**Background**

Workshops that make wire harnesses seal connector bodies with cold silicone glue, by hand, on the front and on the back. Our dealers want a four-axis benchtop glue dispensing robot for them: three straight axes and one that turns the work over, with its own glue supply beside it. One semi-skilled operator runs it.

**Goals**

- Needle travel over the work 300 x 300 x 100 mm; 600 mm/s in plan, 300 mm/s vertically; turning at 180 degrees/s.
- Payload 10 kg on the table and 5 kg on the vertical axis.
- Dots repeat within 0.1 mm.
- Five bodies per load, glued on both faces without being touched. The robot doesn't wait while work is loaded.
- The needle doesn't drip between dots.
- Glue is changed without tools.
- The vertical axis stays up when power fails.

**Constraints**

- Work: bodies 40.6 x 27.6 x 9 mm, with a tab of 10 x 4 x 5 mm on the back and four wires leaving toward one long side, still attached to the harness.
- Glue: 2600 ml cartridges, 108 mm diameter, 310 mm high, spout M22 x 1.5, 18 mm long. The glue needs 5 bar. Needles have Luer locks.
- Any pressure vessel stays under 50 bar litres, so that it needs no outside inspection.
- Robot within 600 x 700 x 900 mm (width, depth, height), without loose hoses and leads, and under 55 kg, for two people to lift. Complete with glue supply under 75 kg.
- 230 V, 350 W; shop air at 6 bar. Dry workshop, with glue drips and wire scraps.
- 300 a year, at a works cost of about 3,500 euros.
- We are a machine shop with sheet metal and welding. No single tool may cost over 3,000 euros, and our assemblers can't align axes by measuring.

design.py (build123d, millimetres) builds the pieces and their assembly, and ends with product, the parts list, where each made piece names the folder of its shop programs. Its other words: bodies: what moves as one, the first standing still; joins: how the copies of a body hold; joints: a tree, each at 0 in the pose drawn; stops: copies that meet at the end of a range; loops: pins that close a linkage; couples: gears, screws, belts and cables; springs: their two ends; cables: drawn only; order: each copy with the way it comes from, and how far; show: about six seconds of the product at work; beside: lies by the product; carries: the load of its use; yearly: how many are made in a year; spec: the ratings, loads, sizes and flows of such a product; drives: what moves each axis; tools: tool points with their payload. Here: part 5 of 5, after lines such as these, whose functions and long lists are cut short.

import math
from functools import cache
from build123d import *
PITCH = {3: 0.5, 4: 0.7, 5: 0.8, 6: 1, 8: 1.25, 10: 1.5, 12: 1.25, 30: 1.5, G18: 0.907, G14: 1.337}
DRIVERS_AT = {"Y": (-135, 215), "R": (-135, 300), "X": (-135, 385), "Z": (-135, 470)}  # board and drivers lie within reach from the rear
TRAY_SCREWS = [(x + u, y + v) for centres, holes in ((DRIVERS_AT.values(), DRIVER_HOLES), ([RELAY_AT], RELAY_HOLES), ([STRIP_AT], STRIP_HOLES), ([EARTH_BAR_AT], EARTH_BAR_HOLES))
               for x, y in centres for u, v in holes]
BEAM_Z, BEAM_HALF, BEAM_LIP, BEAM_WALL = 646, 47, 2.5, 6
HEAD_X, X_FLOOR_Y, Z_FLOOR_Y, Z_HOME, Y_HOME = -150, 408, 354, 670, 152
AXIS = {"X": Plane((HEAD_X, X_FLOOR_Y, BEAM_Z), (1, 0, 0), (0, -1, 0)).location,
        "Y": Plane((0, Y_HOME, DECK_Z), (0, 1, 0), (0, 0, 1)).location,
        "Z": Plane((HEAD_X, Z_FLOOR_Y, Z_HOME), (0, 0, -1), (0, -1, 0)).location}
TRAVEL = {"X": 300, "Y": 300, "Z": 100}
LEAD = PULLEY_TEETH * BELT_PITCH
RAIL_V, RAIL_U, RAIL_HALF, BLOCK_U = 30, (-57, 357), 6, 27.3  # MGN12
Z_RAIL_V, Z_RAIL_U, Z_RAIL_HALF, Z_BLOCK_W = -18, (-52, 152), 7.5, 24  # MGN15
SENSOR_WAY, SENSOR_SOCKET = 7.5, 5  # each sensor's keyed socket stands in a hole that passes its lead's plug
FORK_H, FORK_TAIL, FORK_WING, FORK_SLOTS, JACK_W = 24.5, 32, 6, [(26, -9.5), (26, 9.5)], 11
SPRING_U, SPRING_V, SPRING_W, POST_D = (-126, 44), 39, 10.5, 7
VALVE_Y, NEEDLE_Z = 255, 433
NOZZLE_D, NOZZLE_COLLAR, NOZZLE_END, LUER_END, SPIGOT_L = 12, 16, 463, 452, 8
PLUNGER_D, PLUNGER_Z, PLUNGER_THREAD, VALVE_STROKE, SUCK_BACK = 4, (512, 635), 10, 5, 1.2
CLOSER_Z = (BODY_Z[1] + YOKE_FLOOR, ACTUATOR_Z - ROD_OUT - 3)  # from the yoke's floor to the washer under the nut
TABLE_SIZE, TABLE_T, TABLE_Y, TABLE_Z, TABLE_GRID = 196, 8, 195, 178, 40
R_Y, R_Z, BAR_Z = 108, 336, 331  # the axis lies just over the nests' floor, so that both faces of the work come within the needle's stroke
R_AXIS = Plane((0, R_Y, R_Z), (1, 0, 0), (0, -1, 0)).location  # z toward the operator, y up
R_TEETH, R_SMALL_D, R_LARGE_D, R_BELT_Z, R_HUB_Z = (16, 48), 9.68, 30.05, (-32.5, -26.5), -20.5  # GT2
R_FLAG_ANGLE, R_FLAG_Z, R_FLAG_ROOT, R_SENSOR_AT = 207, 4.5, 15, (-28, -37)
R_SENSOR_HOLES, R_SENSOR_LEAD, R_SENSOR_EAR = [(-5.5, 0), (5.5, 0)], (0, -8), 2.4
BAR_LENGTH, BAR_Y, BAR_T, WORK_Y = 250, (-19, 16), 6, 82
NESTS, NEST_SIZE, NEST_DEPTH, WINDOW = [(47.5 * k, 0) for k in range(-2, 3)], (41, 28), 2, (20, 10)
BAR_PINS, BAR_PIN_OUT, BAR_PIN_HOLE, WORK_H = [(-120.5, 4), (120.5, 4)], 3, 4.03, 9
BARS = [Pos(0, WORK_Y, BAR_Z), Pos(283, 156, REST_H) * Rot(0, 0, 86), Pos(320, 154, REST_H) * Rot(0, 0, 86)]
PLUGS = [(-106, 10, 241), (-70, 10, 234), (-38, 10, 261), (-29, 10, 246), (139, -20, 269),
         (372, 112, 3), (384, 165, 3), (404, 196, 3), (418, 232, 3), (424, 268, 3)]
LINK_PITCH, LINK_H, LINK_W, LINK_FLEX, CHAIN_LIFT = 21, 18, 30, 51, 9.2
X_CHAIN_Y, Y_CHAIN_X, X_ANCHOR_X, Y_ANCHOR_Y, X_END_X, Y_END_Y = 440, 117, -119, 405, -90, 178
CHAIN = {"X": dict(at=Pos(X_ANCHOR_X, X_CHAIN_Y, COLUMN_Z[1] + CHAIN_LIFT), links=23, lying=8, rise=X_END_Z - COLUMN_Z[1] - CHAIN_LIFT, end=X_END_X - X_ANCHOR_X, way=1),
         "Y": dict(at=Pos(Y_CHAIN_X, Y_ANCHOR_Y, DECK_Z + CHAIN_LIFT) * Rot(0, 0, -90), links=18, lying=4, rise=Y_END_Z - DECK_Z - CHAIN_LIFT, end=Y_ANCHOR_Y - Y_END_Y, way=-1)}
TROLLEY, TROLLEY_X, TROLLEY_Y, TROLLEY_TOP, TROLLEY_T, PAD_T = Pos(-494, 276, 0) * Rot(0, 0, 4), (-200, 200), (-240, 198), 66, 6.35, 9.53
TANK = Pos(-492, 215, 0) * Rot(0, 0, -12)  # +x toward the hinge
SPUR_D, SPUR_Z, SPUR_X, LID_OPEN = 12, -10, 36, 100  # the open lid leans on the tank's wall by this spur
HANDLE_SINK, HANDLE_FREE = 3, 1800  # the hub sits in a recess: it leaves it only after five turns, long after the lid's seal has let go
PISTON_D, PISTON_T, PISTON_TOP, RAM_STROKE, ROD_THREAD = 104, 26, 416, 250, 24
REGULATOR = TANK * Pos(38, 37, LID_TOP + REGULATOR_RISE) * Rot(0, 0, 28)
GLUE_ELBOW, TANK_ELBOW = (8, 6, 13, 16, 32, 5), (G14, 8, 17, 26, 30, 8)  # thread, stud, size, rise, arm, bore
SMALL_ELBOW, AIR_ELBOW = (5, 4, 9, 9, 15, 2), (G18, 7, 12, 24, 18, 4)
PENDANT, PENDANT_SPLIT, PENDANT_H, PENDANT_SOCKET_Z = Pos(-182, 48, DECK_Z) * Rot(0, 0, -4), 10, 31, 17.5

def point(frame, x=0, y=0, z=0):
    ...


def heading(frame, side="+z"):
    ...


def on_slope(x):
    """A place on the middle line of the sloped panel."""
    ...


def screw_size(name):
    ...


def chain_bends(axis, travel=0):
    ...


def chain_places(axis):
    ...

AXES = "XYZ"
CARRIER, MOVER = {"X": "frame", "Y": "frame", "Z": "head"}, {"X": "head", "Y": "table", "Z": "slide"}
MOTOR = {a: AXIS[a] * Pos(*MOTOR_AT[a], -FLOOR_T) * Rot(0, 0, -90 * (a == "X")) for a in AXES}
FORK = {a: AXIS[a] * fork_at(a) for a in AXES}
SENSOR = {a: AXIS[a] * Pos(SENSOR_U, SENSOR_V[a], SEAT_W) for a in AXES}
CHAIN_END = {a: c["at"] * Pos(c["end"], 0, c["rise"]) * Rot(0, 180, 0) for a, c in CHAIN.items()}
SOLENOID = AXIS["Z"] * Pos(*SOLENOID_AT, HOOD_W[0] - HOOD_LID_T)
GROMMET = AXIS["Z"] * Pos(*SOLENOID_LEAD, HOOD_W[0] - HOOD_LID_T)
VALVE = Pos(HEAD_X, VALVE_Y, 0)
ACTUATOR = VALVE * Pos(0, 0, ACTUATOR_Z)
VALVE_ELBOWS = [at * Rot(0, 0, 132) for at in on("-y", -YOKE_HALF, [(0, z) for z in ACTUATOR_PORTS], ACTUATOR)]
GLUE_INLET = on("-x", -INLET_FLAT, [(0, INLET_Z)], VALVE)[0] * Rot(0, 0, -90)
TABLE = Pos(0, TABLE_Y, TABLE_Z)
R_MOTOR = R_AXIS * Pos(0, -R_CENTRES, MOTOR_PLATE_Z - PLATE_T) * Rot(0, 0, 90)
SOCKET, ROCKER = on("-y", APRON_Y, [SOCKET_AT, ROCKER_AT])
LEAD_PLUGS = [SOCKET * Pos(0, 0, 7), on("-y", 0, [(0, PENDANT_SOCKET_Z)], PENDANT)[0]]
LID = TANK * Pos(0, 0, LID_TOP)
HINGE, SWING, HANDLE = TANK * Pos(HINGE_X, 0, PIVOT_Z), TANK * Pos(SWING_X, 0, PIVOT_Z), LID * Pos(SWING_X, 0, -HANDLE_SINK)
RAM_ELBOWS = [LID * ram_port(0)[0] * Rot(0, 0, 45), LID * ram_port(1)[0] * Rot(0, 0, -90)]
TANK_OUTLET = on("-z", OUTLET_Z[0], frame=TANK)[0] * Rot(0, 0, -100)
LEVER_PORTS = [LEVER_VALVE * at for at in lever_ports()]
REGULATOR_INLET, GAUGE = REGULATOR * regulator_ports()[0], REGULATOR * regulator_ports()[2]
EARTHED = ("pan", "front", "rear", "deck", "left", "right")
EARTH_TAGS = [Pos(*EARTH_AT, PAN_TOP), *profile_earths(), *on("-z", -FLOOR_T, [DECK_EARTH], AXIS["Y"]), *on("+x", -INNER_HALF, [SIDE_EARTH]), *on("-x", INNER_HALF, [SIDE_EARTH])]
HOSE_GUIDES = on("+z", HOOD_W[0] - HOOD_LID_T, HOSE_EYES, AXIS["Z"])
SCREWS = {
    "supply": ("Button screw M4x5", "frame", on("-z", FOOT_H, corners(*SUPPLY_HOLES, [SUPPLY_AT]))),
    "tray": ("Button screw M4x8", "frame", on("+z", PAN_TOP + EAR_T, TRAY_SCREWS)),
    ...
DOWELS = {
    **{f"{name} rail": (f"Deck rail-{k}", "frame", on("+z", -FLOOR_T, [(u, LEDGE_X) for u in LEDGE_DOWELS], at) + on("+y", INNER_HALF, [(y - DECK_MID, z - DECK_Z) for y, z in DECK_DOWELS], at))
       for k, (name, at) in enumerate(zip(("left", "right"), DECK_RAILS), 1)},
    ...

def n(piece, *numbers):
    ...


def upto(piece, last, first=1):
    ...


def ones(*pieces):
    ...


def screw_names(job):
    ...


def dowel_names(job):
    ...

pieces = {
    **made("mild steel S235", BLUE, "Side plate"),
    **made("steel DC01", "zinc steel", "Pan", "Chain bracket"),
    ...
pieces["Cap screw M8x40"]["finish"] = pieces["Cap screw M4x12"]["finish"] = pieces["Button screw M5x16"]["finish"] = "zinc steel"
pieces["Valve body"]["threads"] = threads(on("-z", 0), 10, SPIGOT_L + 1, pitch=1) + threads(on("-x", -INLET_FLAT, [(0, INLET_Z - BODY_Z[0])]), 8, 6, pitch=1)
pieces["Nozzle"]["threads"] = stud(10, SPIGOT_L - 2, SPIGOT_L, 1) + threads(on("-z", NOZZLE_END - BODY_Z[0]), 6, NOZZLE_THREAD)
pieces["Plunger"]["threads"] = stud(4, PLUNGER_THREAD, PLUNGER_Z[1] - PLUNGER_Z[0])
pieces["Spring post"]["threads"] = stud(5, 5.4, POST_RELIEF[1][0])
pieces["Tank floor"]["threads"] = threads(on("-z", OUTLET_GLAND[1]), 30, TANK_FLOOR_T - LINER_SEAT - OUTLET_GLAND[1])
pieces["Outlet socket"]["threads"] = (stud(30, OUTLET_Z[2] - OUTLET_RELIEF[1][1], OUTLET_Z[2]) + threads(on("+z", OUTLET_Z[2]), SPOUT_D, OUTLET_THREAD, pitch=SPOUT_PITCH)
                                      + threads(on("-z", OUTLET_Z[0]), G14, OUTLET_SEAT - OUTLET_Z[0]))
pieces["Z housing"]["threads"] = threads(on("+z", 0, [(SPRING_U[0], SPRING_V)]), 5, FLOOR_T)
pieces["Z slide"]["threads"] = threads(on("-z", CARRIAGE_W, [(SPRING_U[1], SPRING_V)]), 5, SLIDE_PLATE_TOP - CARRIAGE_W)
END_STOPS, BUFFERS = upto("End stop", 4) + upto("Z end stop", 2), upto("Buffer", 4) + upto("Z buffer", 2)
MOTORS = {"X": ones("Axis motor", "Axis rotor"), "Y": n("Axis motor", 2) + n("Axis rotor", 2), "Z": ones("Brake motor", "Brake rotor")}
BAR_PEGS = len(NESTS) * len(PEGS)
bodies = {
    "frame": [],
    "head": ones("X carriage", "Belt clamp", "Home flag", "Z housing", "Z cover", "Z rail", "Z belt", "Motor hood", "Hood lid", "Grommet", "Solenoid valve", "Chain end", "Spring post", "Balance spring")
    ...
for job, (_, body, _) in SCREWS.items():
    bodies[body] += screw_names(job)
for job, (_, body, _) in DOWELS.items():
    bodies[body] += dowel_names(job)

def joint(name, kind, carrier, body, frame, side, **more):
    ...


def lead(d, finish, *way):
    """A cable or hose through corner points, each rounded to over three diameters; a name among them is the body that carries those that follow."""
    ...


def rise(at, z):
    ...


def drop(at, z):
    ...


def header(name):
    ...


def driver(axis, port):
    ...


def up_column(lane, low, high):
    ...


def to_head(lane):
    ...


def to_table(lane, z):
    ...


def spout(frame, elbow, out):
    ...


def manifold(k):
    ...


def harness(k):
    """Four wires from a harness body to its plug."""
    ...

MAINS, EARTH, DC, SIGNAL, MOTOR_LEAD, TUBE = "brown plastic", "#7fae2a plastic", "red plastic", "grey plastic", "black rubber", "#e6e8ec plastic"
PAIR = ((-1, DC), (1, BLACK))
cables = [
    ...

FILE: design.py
    lead(4, SIGNAL, point(SOCKET, z=-7), point(SOCKET, z=-45), (-60, 80, 64), *drop(header("pendant"), 66)),
    *[lead(4, SIGNAL, *rise(header(f"{a} step"), 74), *drop(driver(a, "step"), 74)) for a in DRIVERS_AT],
    lead(5, MOTOR_LEAD, *rise(driver("Y", "motor"), 83), (58, 150, 83), point(MOTOR["Y"], 0, -58, -49), point(MOTOR["Y"], 0, -34, -49)),
    lead(3, SIGNAL, *rise(header("Y home"), 68), point(SENSOR["Y"], 0, 0.5, -80), point(SENSOR["Y"], 0, 0.5, -SENSOR_SOCKET)),
    lead(5, MOTOR_LEAD, *rise(driver("X", "motor"), 94), *up_column(0, 94, BEAM_Z - 4), (20, X_CHAIN_Y, BEAM_Z - 4), point(MOTOR["X"], 0, -80, -49), point(MOTOR["X"], 0, -34, -49)),
    lead(3, SIGNAL, *rise(header("X home"), 94), *up_column(-7, 94, BEAM_Z), point(SENSOR["X"], 0, -RAIL_V, -33), point(SENSOR["X"], z=-33), point(SENSOR["X"], z=-SENSOR_SOCKET)),
    lead(5, MOTOR_LEAD, *rise(driver("Z", "motor"), 88), *to_head(-2.7), point(MOTOR["Z"], -36, -53, -75), point(MOTOR["Z"], 0, -53, -49), point(MOTOR["Z"], 0, -34, -49)),
    lead(3, SIGNAL, *rise(header("brake"), 88), *to_head(1.7), point(MOTOR["Z"], -36, -50, -80), point(MOTOR["Z"], 0, -50, -84), point(MOTOR["Z"], 0, -34, -84)),
    lead(3, SIGNAL, *rise(header("Z home"), 88), *to_head(-7), point(CHAIN_END["X"], 90, -7), point(SENSOR["Z"], z=-83), point(SENSOR["Z"], z=-SENSOR_SOCKET)),
    *[lead(1.6, colour, *rise(tuple(Vector(header("valve")) + (1.25 * s, 0, 0)), 82), *to_head(6 + s), point(GROMMET, 0, s, 29 - s), point(GROMMET, 0, s, -11),
           point(SOLENOID, -26, 44 + 2 * s, -11), point(SOLENOID, -11, 44 + 2 * s, -11)) for s, colour in PAIR],
    lead(4, MOTOR_LEAD, *rise(driver("R", "motor"), 124), *to_table(-4, 118), (8, 233, 238), point(R_MOTOR, 0, -45, -77), point(R_MOTOR, 0, -45, -41), point(R_MOTOR, 0, -27, -41)),
    lead(3, MOTOR_LEAD, *rise(header("R home"), 104), *to_table(4, 104), (-30, 237, 331), (-30, 200, 331), (-88, 200, 331), (-108, 200, 316), (-96, 200, 296), (-38, 200, 296), (-38, 200, 222),
         (-29, 132, 222), *[point(R_AXIS * Pos(*R_SENSOR_AT), *R_SENSOR_LEAD, z) for z in (-22, -SENSOR_SOCKET)]),
    lead(5.5, "#e8871a plastic", point(LEAD_PLUGS[0], z=42), point(LEAD_PLUGS[0], z=62), (-166, -90, 3), (-152, -128, 3), (-175, -154, 3), (-198, -128, 3), (-183, -84, 3), (-189, -42, 90),
         point(LEAD_PLUGS[1], z=72), point(LEAD_PLUGS[1], z=42)),
    # Glue hose, tank to valve. It is held only at its ends and in the hood lid's eye: the belly behind the bridge gives for X,
    # the arch ahead of the eye for Z. Like the air tubes it hangs free, but is drawn through fixed points
    lead(12, TUBE, *spout(TANK_OUTLET, TANK_ELBOW, 300), (-275, 550, 20), (-275, 550, 300), (-305, 740, 480), (-280, 680, 650),
         "head", (-208, 590, 660), point(HOSE_GUIDES[0], z=-85), point(HOSE_GUIDES[0], z=45), (-209, 285, 808), "slide", *spout(GLUE_INLET, GLUE_ELBOW, 135)[::-1]),
    # air: shop supply, feed of the solenoid valve, its two lines to the dispensing valve, feed of the regulator, the ram's two lines
    lead(6, TUBE, (-510, -89, 3), (-560, 20, 73), (-587, 150, 122), (-594, 235, 185), (-570, 440, 165), (-470, 530, 165), *manifold(0)[::-1]),
    lead(6, TUBE, *manifold(2), (-258, 528, 215), (-262, 535, 300), (-290, 730, 480), (-265, 650, 640), "head", (-182, 545, 660), point(SOLENOID, 0, -20, -60), point(SOLENOID, 0, -20, -28)),
    *[lead(4, TUBE, "head", point(SOLENOID, 23.5, v, -9), point(SOLENOID, 50 + s, v, -9), point(SOLENOID, 50 + s, v, -50), point(HOSE_GUIDES[1], s, 0, -50), point(HOSE_GUIDES[1], s, 0, 35),
           (-206, 280, 778 - s), (x, 232, 772), "slide", *spout(at, SMALL_ELBOW, out)[::-1])
      for v, s, x, at, out in ((-18, -2.5, -187, VALVE_ELBOWS[0], 34), (-4, 2.5, -168, VALVE_ELBOWS[1], 14))],
    lead(6, TUBE, *manifold(1), (-480, 540, 195), (-590, 450, 225), (-510, 340, 400), "lid", (-455, 310, 462), (-405, 225, 462), point(REGULATOR_INLET, 25, -20, 55), point(REGULATOR_INLET, z=40), point(REGULATOR_INLET, z=14)),
    lead(6, TUBE, point(LEVER_PORTS[0], z=14), point(LEVER_PORTS[0], z=40), (-560, 440, 260), (-500, 335, 420), "lid", (-450, 290, 540), (-445, 240, 600), *spout(RAM_ELBOWS[1], AIR_ELBOW, 70)[::-1]),
    lead(6, TUBE, point(LEVER_PORTS[1], z=14), point(LEVER_PORTS[1], z=40), (-580, 440, 235), (-515, 335, 420), "lid", (-505, 285, 510), (-472, 248, 535), *spout(RAM_ELBOWS[0], AIR_ELBOW, 32)[::-1]),
    *[wire for k in range(len(PLUGS)) for wire in harness(k)],
]


def put(names, side="+z", travel=60, frame=Location()):
    return {"put": names, "from": heading(frame, side), "travel": travel}


def first(*names):
    return {"put": list(names)}


def built(name, steps, side="+z", travel=100, frame=Location()):
    return [{"group": name, "steps": steps}, put([f"@{name}"], side, travel, frame)]


def by_way(names, places, travel):
    ways = {}
    for name, at in zip(names, places):
        ways.setdefault(tuple(round(c, 6) + 0 for c in heading(at)), []).append(name)
    return [{"put": names, "from": way, "travel": travel} for way, names in ways.items()]


def fasten(*jobs):
    return [step for job in jobs for step in by_way(screw_names(job), SCREWS[job][2], screw_size(SCREWS[job][0])[2] + 60)]


def pin(job):
    return by_way(dowel_names(job), DOWELS[job][2], 40)


def earth_steps(name):
    """The coat is masked under each tag."""
    k = EARTHED.index(name)
    return [put(n(piece, k + 1), frame=EARTH_TAGS[k]) for piece in ("Earth tag", "Toothed washer")] + fasten(f"{name} earth")


def bearing(kind, k):
    return n(f"{kind} inner ring", k) + n(f"{kind} outer ring", k)


def drive_steps(a):
    """Motor, rails, blocks, tensioner, sensor, buffers and belt of one axis."""
    k, at = AXES.index(a) + 1, AXIS[a]
    rails, blocks = (n("Z rail"), upto("Z guide block", 2)) if a == "Z" else (n("Rail", 2 * k - 1, 2 * k), upto("Guide block", 4 * k, 4 * k - 3))
    idler = [first(f"Idler-{k}"), put(bearing("Idler", 2 * k - 1), "-z", 20, at), put(n("Idler spacer", k), "+z", 20, at), put(bearing("Idler", 2 * k), "+z", 20, at)]
    shims = put(n("Shim", 2 * k - 1, 2 * k), "-x", 40, FORK[a])  # slid in loose beside the bearings; the pin traps them
    return [
        *built(f"{a} motor", [first(*MOTORS[a]), put(n("Drive pulley", k), "+z", 40, at), *fasten(f"{a} pulley")], "-z", 120, at), *fasten(f"{a} motor"),
        put(rails, "+z", 70, at), *fasten(f"{a} rails"), put(blocks, "+x", 480 if a != "Z" else 240, at),
        *built(f"{a} tensioner", [first(f"Tensioner-{k}"), *built(f"{a} idler", idler, "-x", 40, FORK[a]), shims, put(n("Idler pin", k), "+z", 40, at)], "+z", 70, at), *fasten(f"{a} tensioner"),
        put(n("Home sensor", k) + END_STOPS[2 * k - 2:2 * k], "+z", 70, at), *fasten(f"{a} sensor", f"{a} stops"), put(BUFFERS[2 * k - 2:2 * k], "+z", 70, at),
        {"put": n(f"{a} belt"), "in_place": "threaded"},
    ]


def carriage_steps(a, carriage, *more):
    k, at = AXES.index(a) + 1, AXIS[a]
    clamp = built(f"{a} clamp", [first(f"Belt clamp-{k}"), *fasten(f"{a} belt ends")], "-z", 30, at)  # the slack belt's ends are laid into it at this step
    return [*built(carriage, [first(f"{carriage}-1"), *clamp, *fasten(f"{a} clamp"), put(n("Home flag", k), "-x", 30, at), *more], "+z", 80, at), *fasten(f"{a} blocks")]


def bar_steps(k):
    return [first(f"Fixture bar-{k}"), put(upto("Nest peg", BAR_PEGS * k, BAR_PEGS * (k - 1) + 1) + n("Magnet", 2 * k + 1, 2 * k + 2), "-z")]


def chain_steps(a):  # the links come snapped together, and the chain is laid in whole
    return [{"put": [link], "in_place": "opened"} for link in upto(f"{a} chain link", CHAIN[a]["links"])]


order = [
    first("Pan-1"), put(upto("Standoff", 4) + upto("Tray nut", len(TRAY_SCREWS) + 1), "-z", 20), put(upto("Lip nut", 3), "+x"), put(upto("Lip nut", 6, 4), "-x"),
    put(upto("Foot", 4), "-z", 30), put(upto("Foot nut", 4)),
    put(ones("Power supply", "Stop relay", "Terminal strip", "Earth bar", "Controller board") + upto("Stepper driver", 4)), *fasten("supply", "tray", "board"), *earth_steps("pan"),
    put(n("Side plate", 1), "-x"), put(n("Base grommet"), "+x"), *earth_steps("left"),
    *built("front", [
        first("Front profile-1"), *earth_steps("front"), put(upto("Push button", 3) + upto("Button cap", 3), frame=on_slope(0)), put(upto("Button nut", 3), "-z", frame=on_slope(0)),
        put(ones("Stop switch", "Stop mushroom"), frame=on_slope(0)), put(n("Stop nut"), "-z", frame=on_slope(0)),
        put(ones("Mains switch", "Rocker"), "-y"), put(n("Pendant socket"), "-y"), put(upto("Jack post", 2), "-y")], "-y"),
    *built("Y axis", [
        first("Deck-1"), *built("left rail", [first("Deck rail-1"), *pin("left rail")], "-z"), *built("right rail", [first("Deck rail-2"), *pin("right rail")], "-z"), *fasten("deck"),
        *earth_steps("deck"), *pin("Y bed"), put(n("Y bed")), *fasten("Y bed"), *drive_steps("Y"), *carriage_steps("Y", "Y carriage"),
        put(n("Y front plate"), "-y"), put(n("Y rear plate"), "+y"), *fasten("Y ends", "Y jack"), put(n("Y cover")), *fasten("Y cover")], "+x", 480),
    *built("right side", [first("Side plate-2"), *earth_steps("right")], "+x"), *fasten("left side", "right side", "pan"),
    put(n("Column dowel", 1, 2), "-x"), put(n("Column dowel", 3, 4), "+x"), put(n("Left column"), "-x"), *fasten("left column"), put(n("Column grommet"), "+x"),
    *built("X axis", [first("Beam-1"), *pin("beam"), *drive_steps("X"), *carriage_steps("X", "X carriage", *pin("Z housing"))], "+x"), *fasten("beam left", "X jack"),
    put(n("Right column"), "+x"), *fasten("right column", "beam right"), put(upto("Column cap", 2)), put(n("X cover"), "-y"), *fasten("column caps", "X cover"),
    put(n("Chain anchor", 1) + n("Beam grommet")), *fasten("X anchor"),
    put(n("Z housing"), "-y"), *fasten("Z housing"),  # with the slide run down a key still reaches these four screws, so the finished head comes off as a unit
    put(n("Spring post", 1), "-y", 70), *drive_steps("Z"), put(n("Balance spring"), "-y"), *carriage_steps("Z", "Z slide", put(n("Spring post", 2), "+y"), *pin("tool plate")),
    put(n("Z cap", 1)), put(n("Z cap", 2), "-z"), *fasten("Z caps", "Z jack"),
    put(n("Z cover"), "-y"), *fasten("Z cover"), put(upto("Hood stud", 4), "+y", 30),
    *built("hood", [first("Motor hood-1"), put(n("Chain end", 1), "+y"), *fasten("X chain end"), {"put": upto("Chain nut", 2), "path": [[0, 0, -20], [0, 60, 0]]}], "+y", 120), *chain_steps("X"),
    put(n("Hood lid"), "+y"), put(ones("Solenoid valve", "Grommet") + upto("Hose grommet", 2), "+y"), put(n("Beam back"), "+y"), put(upto("Hood nut", 4), "+y"), *fasten("solenoid", "beam back"),
    put(n("Tool plate"), "-y"), *fasten("tool plate"), *pin("holder"),
    *built("holder", [first("Holder bar-1"), put(ones("Upper holder ring", "Lower holder ring"), "-y"), *fasten("rings")], "-y"), *fasten("holder"),
    *built("valve", [
        first("Valve body-1"), put(ones("Spool seal", "Nozzle seal"), "-z"), put(n("Nozzle"), "-z"), put(n("Stem seal")), put(n("Valve yoke")), *fasten("yoke"), put(n("Valve spring")),
        *built("valve actuator", [
            first("Valve cylinder-1", "Valve piston-1"),
            *built("plunger", [first("Plunger-1"), put(n("Spring seat")), put(n("Plunger nut"))], "-z"), put(n("Valve air elbow", 1), "-y"), put(n("Valve air elbow", 2), "-y")], travel=200),
        *fasten("valve cylinder"), *built("glue inlet", [first("Glue elbow-1"), put(n("Hose clip"))], "-x")], travel=380),
    *fasten("valve clamp"), put(n("Luer lock"), "-z", 30), put(n("Needle"), "-z", 30),
    put(n("Table")), *fasten("table"),
    *built("turn-over unit", [
        first("Spindle-1"), *pin("cradle"), put(n("Home flag", 4), "+x", 30, R_AXIS * Rot(0, 0, R_FLAG_ANGLE)),
        *built("front bearing", [first("Bearing plate-1"), *pin("bearing plate"), put(bearing("Spindle", 1), "-y")], "+y"),
        put(n("R large pulley"), "+y"), *fasten("R large pulley"),
        *built("R drive", [
            first("Motor plate-1"), *pin("motor plate"), put(bearing("Spindle", 2), "+y"),
            *built("R motor", [first("R motor-1", "R rotor-1"), put(n("R small pulley"), "-y"), *fasten("R small pulley")], "+y"),
            {"put": n("R belt"), "in_place": "wound"}], "+y"),  # the endless belt is hung over the small pulley and slides onto the large one
        put(n("Clip", 1), "+x", 70), put(n("R sensor"), "-y"), *fasten("R sensor"),
        put(n("Left cheek"), "-x"), put(n("Right cheek"), "+x"), *fasten("cheeks", "R motor"), put(upto("Loop grommet", 2), "-x"), put(n("Cheek grommet"), "+x"),
        put(n("Unit base"), "-z"), *fasten("cheek feet"),
        put(n("Unit apron"), "-y"), put(n("Unit hood"), "+y", 170), *fasten("unit apron", "unit hood")]),
    *fasten("unit"),
    *built("chain bracket", [first("Chain bracket-1"), put(n("Chain end", 2), "-z"), *fasten("Y chain end"), put(n("Chain nut", 3, 4), "-z")], "+x"), *fasten("chain bracket"),
    put(n("Chain anchor", 2) + n("Deck grommet")), *fasten("Y anchor"), *chain_steps("Y"),
    *built("rear", [first("Rear profile-1"), *earth_steps("rear"), put(n("Mains inlet"), "+y"), put(ones("Fan", "Fan rotor"), "-y"), *fasten("inlet", "fan")], "+y"), *fasten("rear"),  # after all leads are plugged in
    *built("cradle", [first("Bar cradle-1"), put(upto("Bar pin", 2) + upto("Magnet", 2))]), *fasten("cradle"),
    *built("loaded bar", [*bar_steps(1), put(upto("Harness body", 5))]), put(upto("Harness plug", 5), "-y"),
    put(ones("Pendant back", "Pendant front", "Pendant screen") + upto("Number key", 12) + upto("Menu key", 6) + upto("Jog key", 8) + upto("Run key", 2) + upto("Soft key", 3)),
    put(n("Lead plug", 1), "-y"), put(n("Lead plug", 2), "-y", frame=PENDANT),

    *built("ram tank", [
        first("Trolley plate-1"), put(upto("Castor pad", 4), "-z"), put(n("Valve post")),
        *built("tank", [first("Tank shell-1"), put(n("Tank floor"), "-z"), put(upto("Hinge lug", 2), "+x", frame=TANK), put(upto("Swing lug", 2), "-x", frame=TANK), put(n("Tank rim"))]),
        *fasten("tank"), put(upto("Castor fork", 4) + upto("Castor wheel", 4), "-z"), put(n("Socket seal"), "-z"), put(n("Outlet socket"), "-z"), put(n("Outlet elbow"), "-z"),
        put(n("Hose clip", 2), "+x", frame=TANK_OUTLET), put(n("Liner"), travel=360), put(n("Outlet gasket"), travel=360), put(n("Cartridge"), travel=360),
        *built("lid", [
            first("Tank lid-1"), put(n("Lid seal"), "-z"), put(n("Ram seal")), put(ones("Ram nose", "Ram barrel", "Ram tail", "Ram rod")), put(n("Ram piston"), "-z"),
            put(n("Hinge dowel"), "+x", frame=TANK), put(n("Hinge block"), "+x", frame=TANK), *fasten("hinge block"), *pin("hinge block"),
            *[put(n("Ram elbow", k), frame=at) for k, at in enumerate(RAM_ELBOWS, 1)],
            put(ones("Relief valve", "Relief cap")), put(n("Tank shut-off")), put(upto("Vent valve", 2) + n("Regulator stand")),
            put(ones("Regulator", "Regulator knob"), "-y", 15, REGULATOR), put(ones("Gauge", "Gauge bezel")), put(n("Air fitting"), frame=REGULATOR_INLET)]),
        put(n("Hinge pin"), "-y", frame=TANK), put(n("Clip", 2), "+x", frame=TANK), *fasten("lid stop"),
        put(n("Swing bolt"), "-x", frame=TANK), put(n("Swing pin"), "-y", frame=TANK), put(n("Clip", 3), "-x", frame=TANK),
        *built("handle", [first("Handle hub-1"), put(n("Handle bar"))]),
        put(ones("Ram valve", "Ram valve lever"), "-y", frame=TROLLEY), *fasten("lever valve"), put(upto("Speed control", 2), "-x", frame=TROLLEY),
        put(upto("Silencer", 2), "+x", frame=TROLLEY), put(n("Air manifold"), "+x", frame=TROLLEY)], "-x"),
    put(upto("Bar rest", 2)), *built("bar 2", bar_steps(2)), *built("bar 3", bar_steps(3)), put(upto("Harness body", 10, 6) + upto("Harness plug", 10, 6)),
]


def cycle():
    """Glue five terminals, turn the bar over, glue their backs, bring the work home."""
    now, steps = {"X": 0, "Y": 0}, []

    def travel(**to):
        start = dict(now)
        count = math.ceil(max(abs(to[a] - start[a]) / {"X": 12, "Y": 7}[a] for a in to))
        for k in range(1, count + 1):
            now.update({a: round(start[a] + (to[a] - start[a]) * k / count, 3) for a in to})
            links = {f"{a} link {i}": bend - chain_bends(a)[i] for a in CHAIN for i, bend in chain_bends(a, now[a]).items()}
            steps.append({"move": {**now, **links}, "seconds": 0.04, "steady": True})

    def move(seconds, **to):
        steps.append({"move": to, "seconds": seconds})

    floor = BAR_Z + BAR_T - NEST_DEPTH
    sides = ((NESTS, (0, -6), floor + WORK_H, TRAVEL["X"], 180), (NESTS[::-1], (7, 0), 2 * R_Z - floor, 0, 0))  # on the back the bead lies at the tab's root
    for nests, (dx, dy), face, park, turn in sides:
        depth = NEEDLE_Z - face - 1
        for k, (x, _) in enumerate(nests, 1):
            travel(X=x + dx - HEAD_X, Y=VALVE_Y - WORK_Y + dy)
            move(0.4 if k == 1 else 0.12, Z=depth, valve=VALVE_STROKE)
            move(0.4 if k == len(nests) else 0.12, Z=0 if k == len(nests) else depth - 25, valve=0)
        travel(X=park)
        move(1, R=turn)
    travel(Y=0)
    return steps


product = {
    "name": "Four-axis benchtop glue dispensing robot with ram tank",
    "yearly": 300,
    "pieces": pieces,
    "bodies": bodies,
    "joins": [
        *[[name, "Pan-1", "press"] for name in upto("Standoff", 4)],
        *[[f"Column dowel-{k}", f"Side plate-{(k + 1) // 2}", "press"] for k in range(1, 5)],
        *[[name, host, "press"] for job, (host, _, _) in DOWELS.items() for name in dowel_names(job)],
        *[[name, "Bar cradle-1", "press"] for name in upto("Bar pin", 2)],
        *[[f"Magnet-{2 * k + i}", host, "glue"] for k, host in enumerate(n("Bar cradle") + upto("Fixture bar", 3)) for i in (1, 2)],
        *[[f"Magnet-{k + 2}", f"Magnet-{k}", "magnet"] for k in (1, 2)],
        *[[f"Home flag-{k}", host, "press"] for k, host in enumerate(ones("X carriage", "Y carriage", "Z slide", "Spindle"), 1)],
        *[[f"Idler pin-{k}", f"Tensioner-{k}", "press"] for k in (1, 2, 3)],
        *[[f"Idler outer ring-{k}", f"Idler-{(k + 1) // 2}", "press"] for k in range(1, 7)],
        ["Spindle outer ring-1", "Bearing plate-1", "press"], ["Spindle outer ring-2", "Motor plate-1", "press"],
        ["Spindle inner ring-1", "Spindle-1", "press"],  # the rear bearing floats on the shaft
        *[[pad, stop, "glue"] for pad, stop in zip(BUFFERS, END_STOPS)],
        *[[f"Nest peg-{k + 1}", f"Fixture bar-{k // BAR_PEGS + 1}", "press"] for k in range(len(BARS) * BAR_PEGS)],
        ["Hose clip-1", "Glue elbow-1", "clamp"], ["Hose clip-2", "Outlet elbow-1", "clamp"],
        [*screw_names("lid stop"), "Hinge block-1", "glue"],  # thread locker keeps its setting
        ["Mains switch-1", "Front profile-1", "snap"],
        ["Lead plug-1", "Pendant socket-1", "press"], ["Lead plug-2", "Pendant front-1", "press"],  # plugged in by hand and locked by their thumb screws
        ["Pendant back-1", "Deck-1", "rests"],
        ["Ram nose-1", "Ram barrel-1", "crimp"], ["Ram tail-1", "Ram barrel-1", "crimp"], ["Gauge bezel-1", "Gauge-1", "press"], ["Relief cap-1", "Relief valve-1", "press"],
        ["Fixture bar-2", "Bar rest-1", "rests"], ["Fixture bar-3", "Bar rest-2", "rests"],
        *[[name, "Fixture bar-3", "rests"] for name in upto("Harness body", 10, 6)],  # each is also pushed onto its pegs
        *[[name, "Trolley plate-1", "weld"] for name in upto("Castor pad", 4) + n("Valve post")],  # MAG fillets
        *[[name, "Tank shell-1", "weld"] for name in ones("Tank floor", "Tank rim") + upto("Hinge lug", 2) + upto("Swing lug", 2)],  # TIG
        *[[name, "Tank rim-1", "weld"] for name in upto("Hinge lug", 2) + upto("Swing lug", 2)],  # TIG
        ["Handle bar-1", "Handle hub-1", "weld"],  # TIG
        ["Liner-1", "Tank floor-1", "rests"],
    ],
    "joints": [  # buttons, switches, lever, knob, fan and castors move as sold, but have no joints here
        *[joint(a, "slide", CARRIER[a], MOVER[a], AXIS[a] * Pos(0, Z_RAIL_V * (a == "Z"), 14), "+x", range=[0, TRAVEL[a]]) for a in AXES],
        joint("R", "hinge", "table", "fixture", R_AXIS, "+z", range=[-180, 180]),
        *[joint(f"{a} rotor", "hinge", CARRIER[a], f"{a} rotor", MOTOR[a], "+z") for a in AXES],
        *[joint(f"{a} idler", "hinge", CARRIER[a], f"{a} idler", FORK[a] * Pos(0, 0, JACK_W), "+z") for a in AXES],
        joint("R rotor", "hinge", "table", "R rotor", R_MOTOR, "+z"),
        joint("valve", "slide", "slide", "plunger", ACTUATOR, "-z", range=[0, VALVE_STROKE]),
        joint("swing bolt", "hinge", "frame", "swing bolt", SWING, "-y", range=[0, 164], after={"handle": HANDLE_FREE}, holds_by=["Handle hub-1", "Tank lid-1"]),
        joint("handle", "screw", "swing bolt", "handle", HANDLE, "+z", range=[0, 6000], pitch=PITCH[10], comes_out=True),
        joint("lid", "hinge", "frame", "lid", HINGE, "+y", range=[0, LID_OPEN], after={"handle": HANDLE_FREE, "swing bolt": 90}),
        joint("ram", "slide", "lid", "ram", LID, "-z", range=[0, RAM_STROKE]),
        *[joint(f"{a} link {k}", "hinge", f"{a} link {k - 1}" if k - 1 in chain_bends(a) else "frame", f"{a} link {k}", chain_places(a)[k - 1], "-y",
                range=[-2 * (k - 1 in chain_bends(a)) - bend, LINK_FLEX - bend], limp=True)
          for a in CHAIN for k, bend in chain_bends(a).items()],
    ],
    "stops": [{"joint": "lid", "at": LID_OPEN, "between": ["Hinge block-1", "Tank shell-1"]}, {"joint": "lid", "at": 0, "between": ["Tank lid-1", "Tank rim-1"]}],
    "loops": [{"between": [f"{a} link {c['links']}", MOVER[a]], "at": point(CHAIN_END[a]), "axis": heading(c["at"], "+y")} for a, c in CHAIN.items()],
    "couples": [
        *[{"follows": f"{a} rotor", "drive": a, "ratio": -360 / LEAD, "between": [f"Drive pulley-{k}", f"Belt clamp-{k}"], "belt": f"{a} belt-1"} for k, a in enumerate(AXES, 1)],
        *[{"follows": f"{a} idler", "drive": f"{a} rotor", "between": [f"Idler-{k}", f"Drive pulley-{k}"], "belt": f"{a} belt-1"} for k, a in enumerate(AXES, 1)],
        {"follows": "R rotor", "drive": "R", "ratio": R_TEETH[1] / R_TEETH[0], "between": ["R small pulley-1", "R large pulley-1"], "belt": "R belt-1"},
    ],
    "drives": [  # 1.2 N m holding on a pulley of 9.55 mm pitch radius gives 125 N; R has 0.45 N m through 3 : 1; both cylinders work at 6 bar
        {"joint": "X", "by": MOTORS["X"], "rated": 42, "peak": 125, "speed": 600},
        {"joint": "Y", "by": MOTORS["Y"], "rated": 47, "peak": 125, "speed": 600},
        {"joint": "Z", "by": MOTORS["Z"], "rated": 84, "peak": 125, "speed": 300, "brake": True},
        {"joint": "R", "by": ["R motor-1", "R rotor-1"], "rated": 0.9, "peak": 1.35, "speed": 180},
        {"joint": "valve", "by": ["Valve cylinder-1", "Valve piston-1"], "rated": 155, "peak": 185, "speed": 100},
        {"joint": "ram", "by": ["Ram barrel-1", "Ram rod-1"], "rated": 630, "peak": 750, "speed": 50},  # the two speed controls set its speed; switched by the hand valve, not by the controller
    ],
    "tools": [{"on": "Tool plate-1", "at": point(VALVE, z=NEEDLE_Z), "payload_kg": 5}, {"on": "Table-1", "at": point(TABLE, z=TABLE_T), "payload_kg": 10}],
    "springs": [{"copy": "Balance spring-1", "from": ["head", point(AXIS["Z"], SPRING_U[0] + POST_D / 2, SPRING_V, SPRING_W)], "to": ["slide", point(AXIS["Z"], SPRING_U[1] - POST_D / 2, SPRING_V, SPRING_W)]},
                {"copy": "Valve spring-1", "from": ["slide", point(VALVE, z=CLOSER_Z[0])], "to": ["plunger", point(VALVE, z=CLOSER_Z[1])]}],
    "cables": cables,
    "order": order,
    "show": cycle(),
    "carries": [{"on": ["Table-1"], "newtons": 100}, {"on": ["Tool plate-1"], "newtons": 50}],
    "beside": upto("Bar rest", 2) + n("Fixture bar", 2, 3) + upto("Nest peg", 3 * BAR_PEGS, BAR_PEGS + 1) + upto("Magnet", 8, 5) + upto("Harness body", 10, 6),
    "spec": {
        "grams": 73000,
        "volts": 230,
        "watts": 350,
        "loads": [{"in": "Tank shell-1", "bar": 6}],  # the relief valve's setting; the tank works at 5 bar
        "flows": [{"of": "silicone glue", "bar": 6, "in": point(GLUE_INLET, GLUE_ELBOW[4] - 3, 0, GLUE_ELBOW[3]), "out": point(VALVE, z=LUER_END + 2), "open": {"valve": VALVE_STROKE}, "shut": {"valve": 0}, "bore": 1}],
    },
}
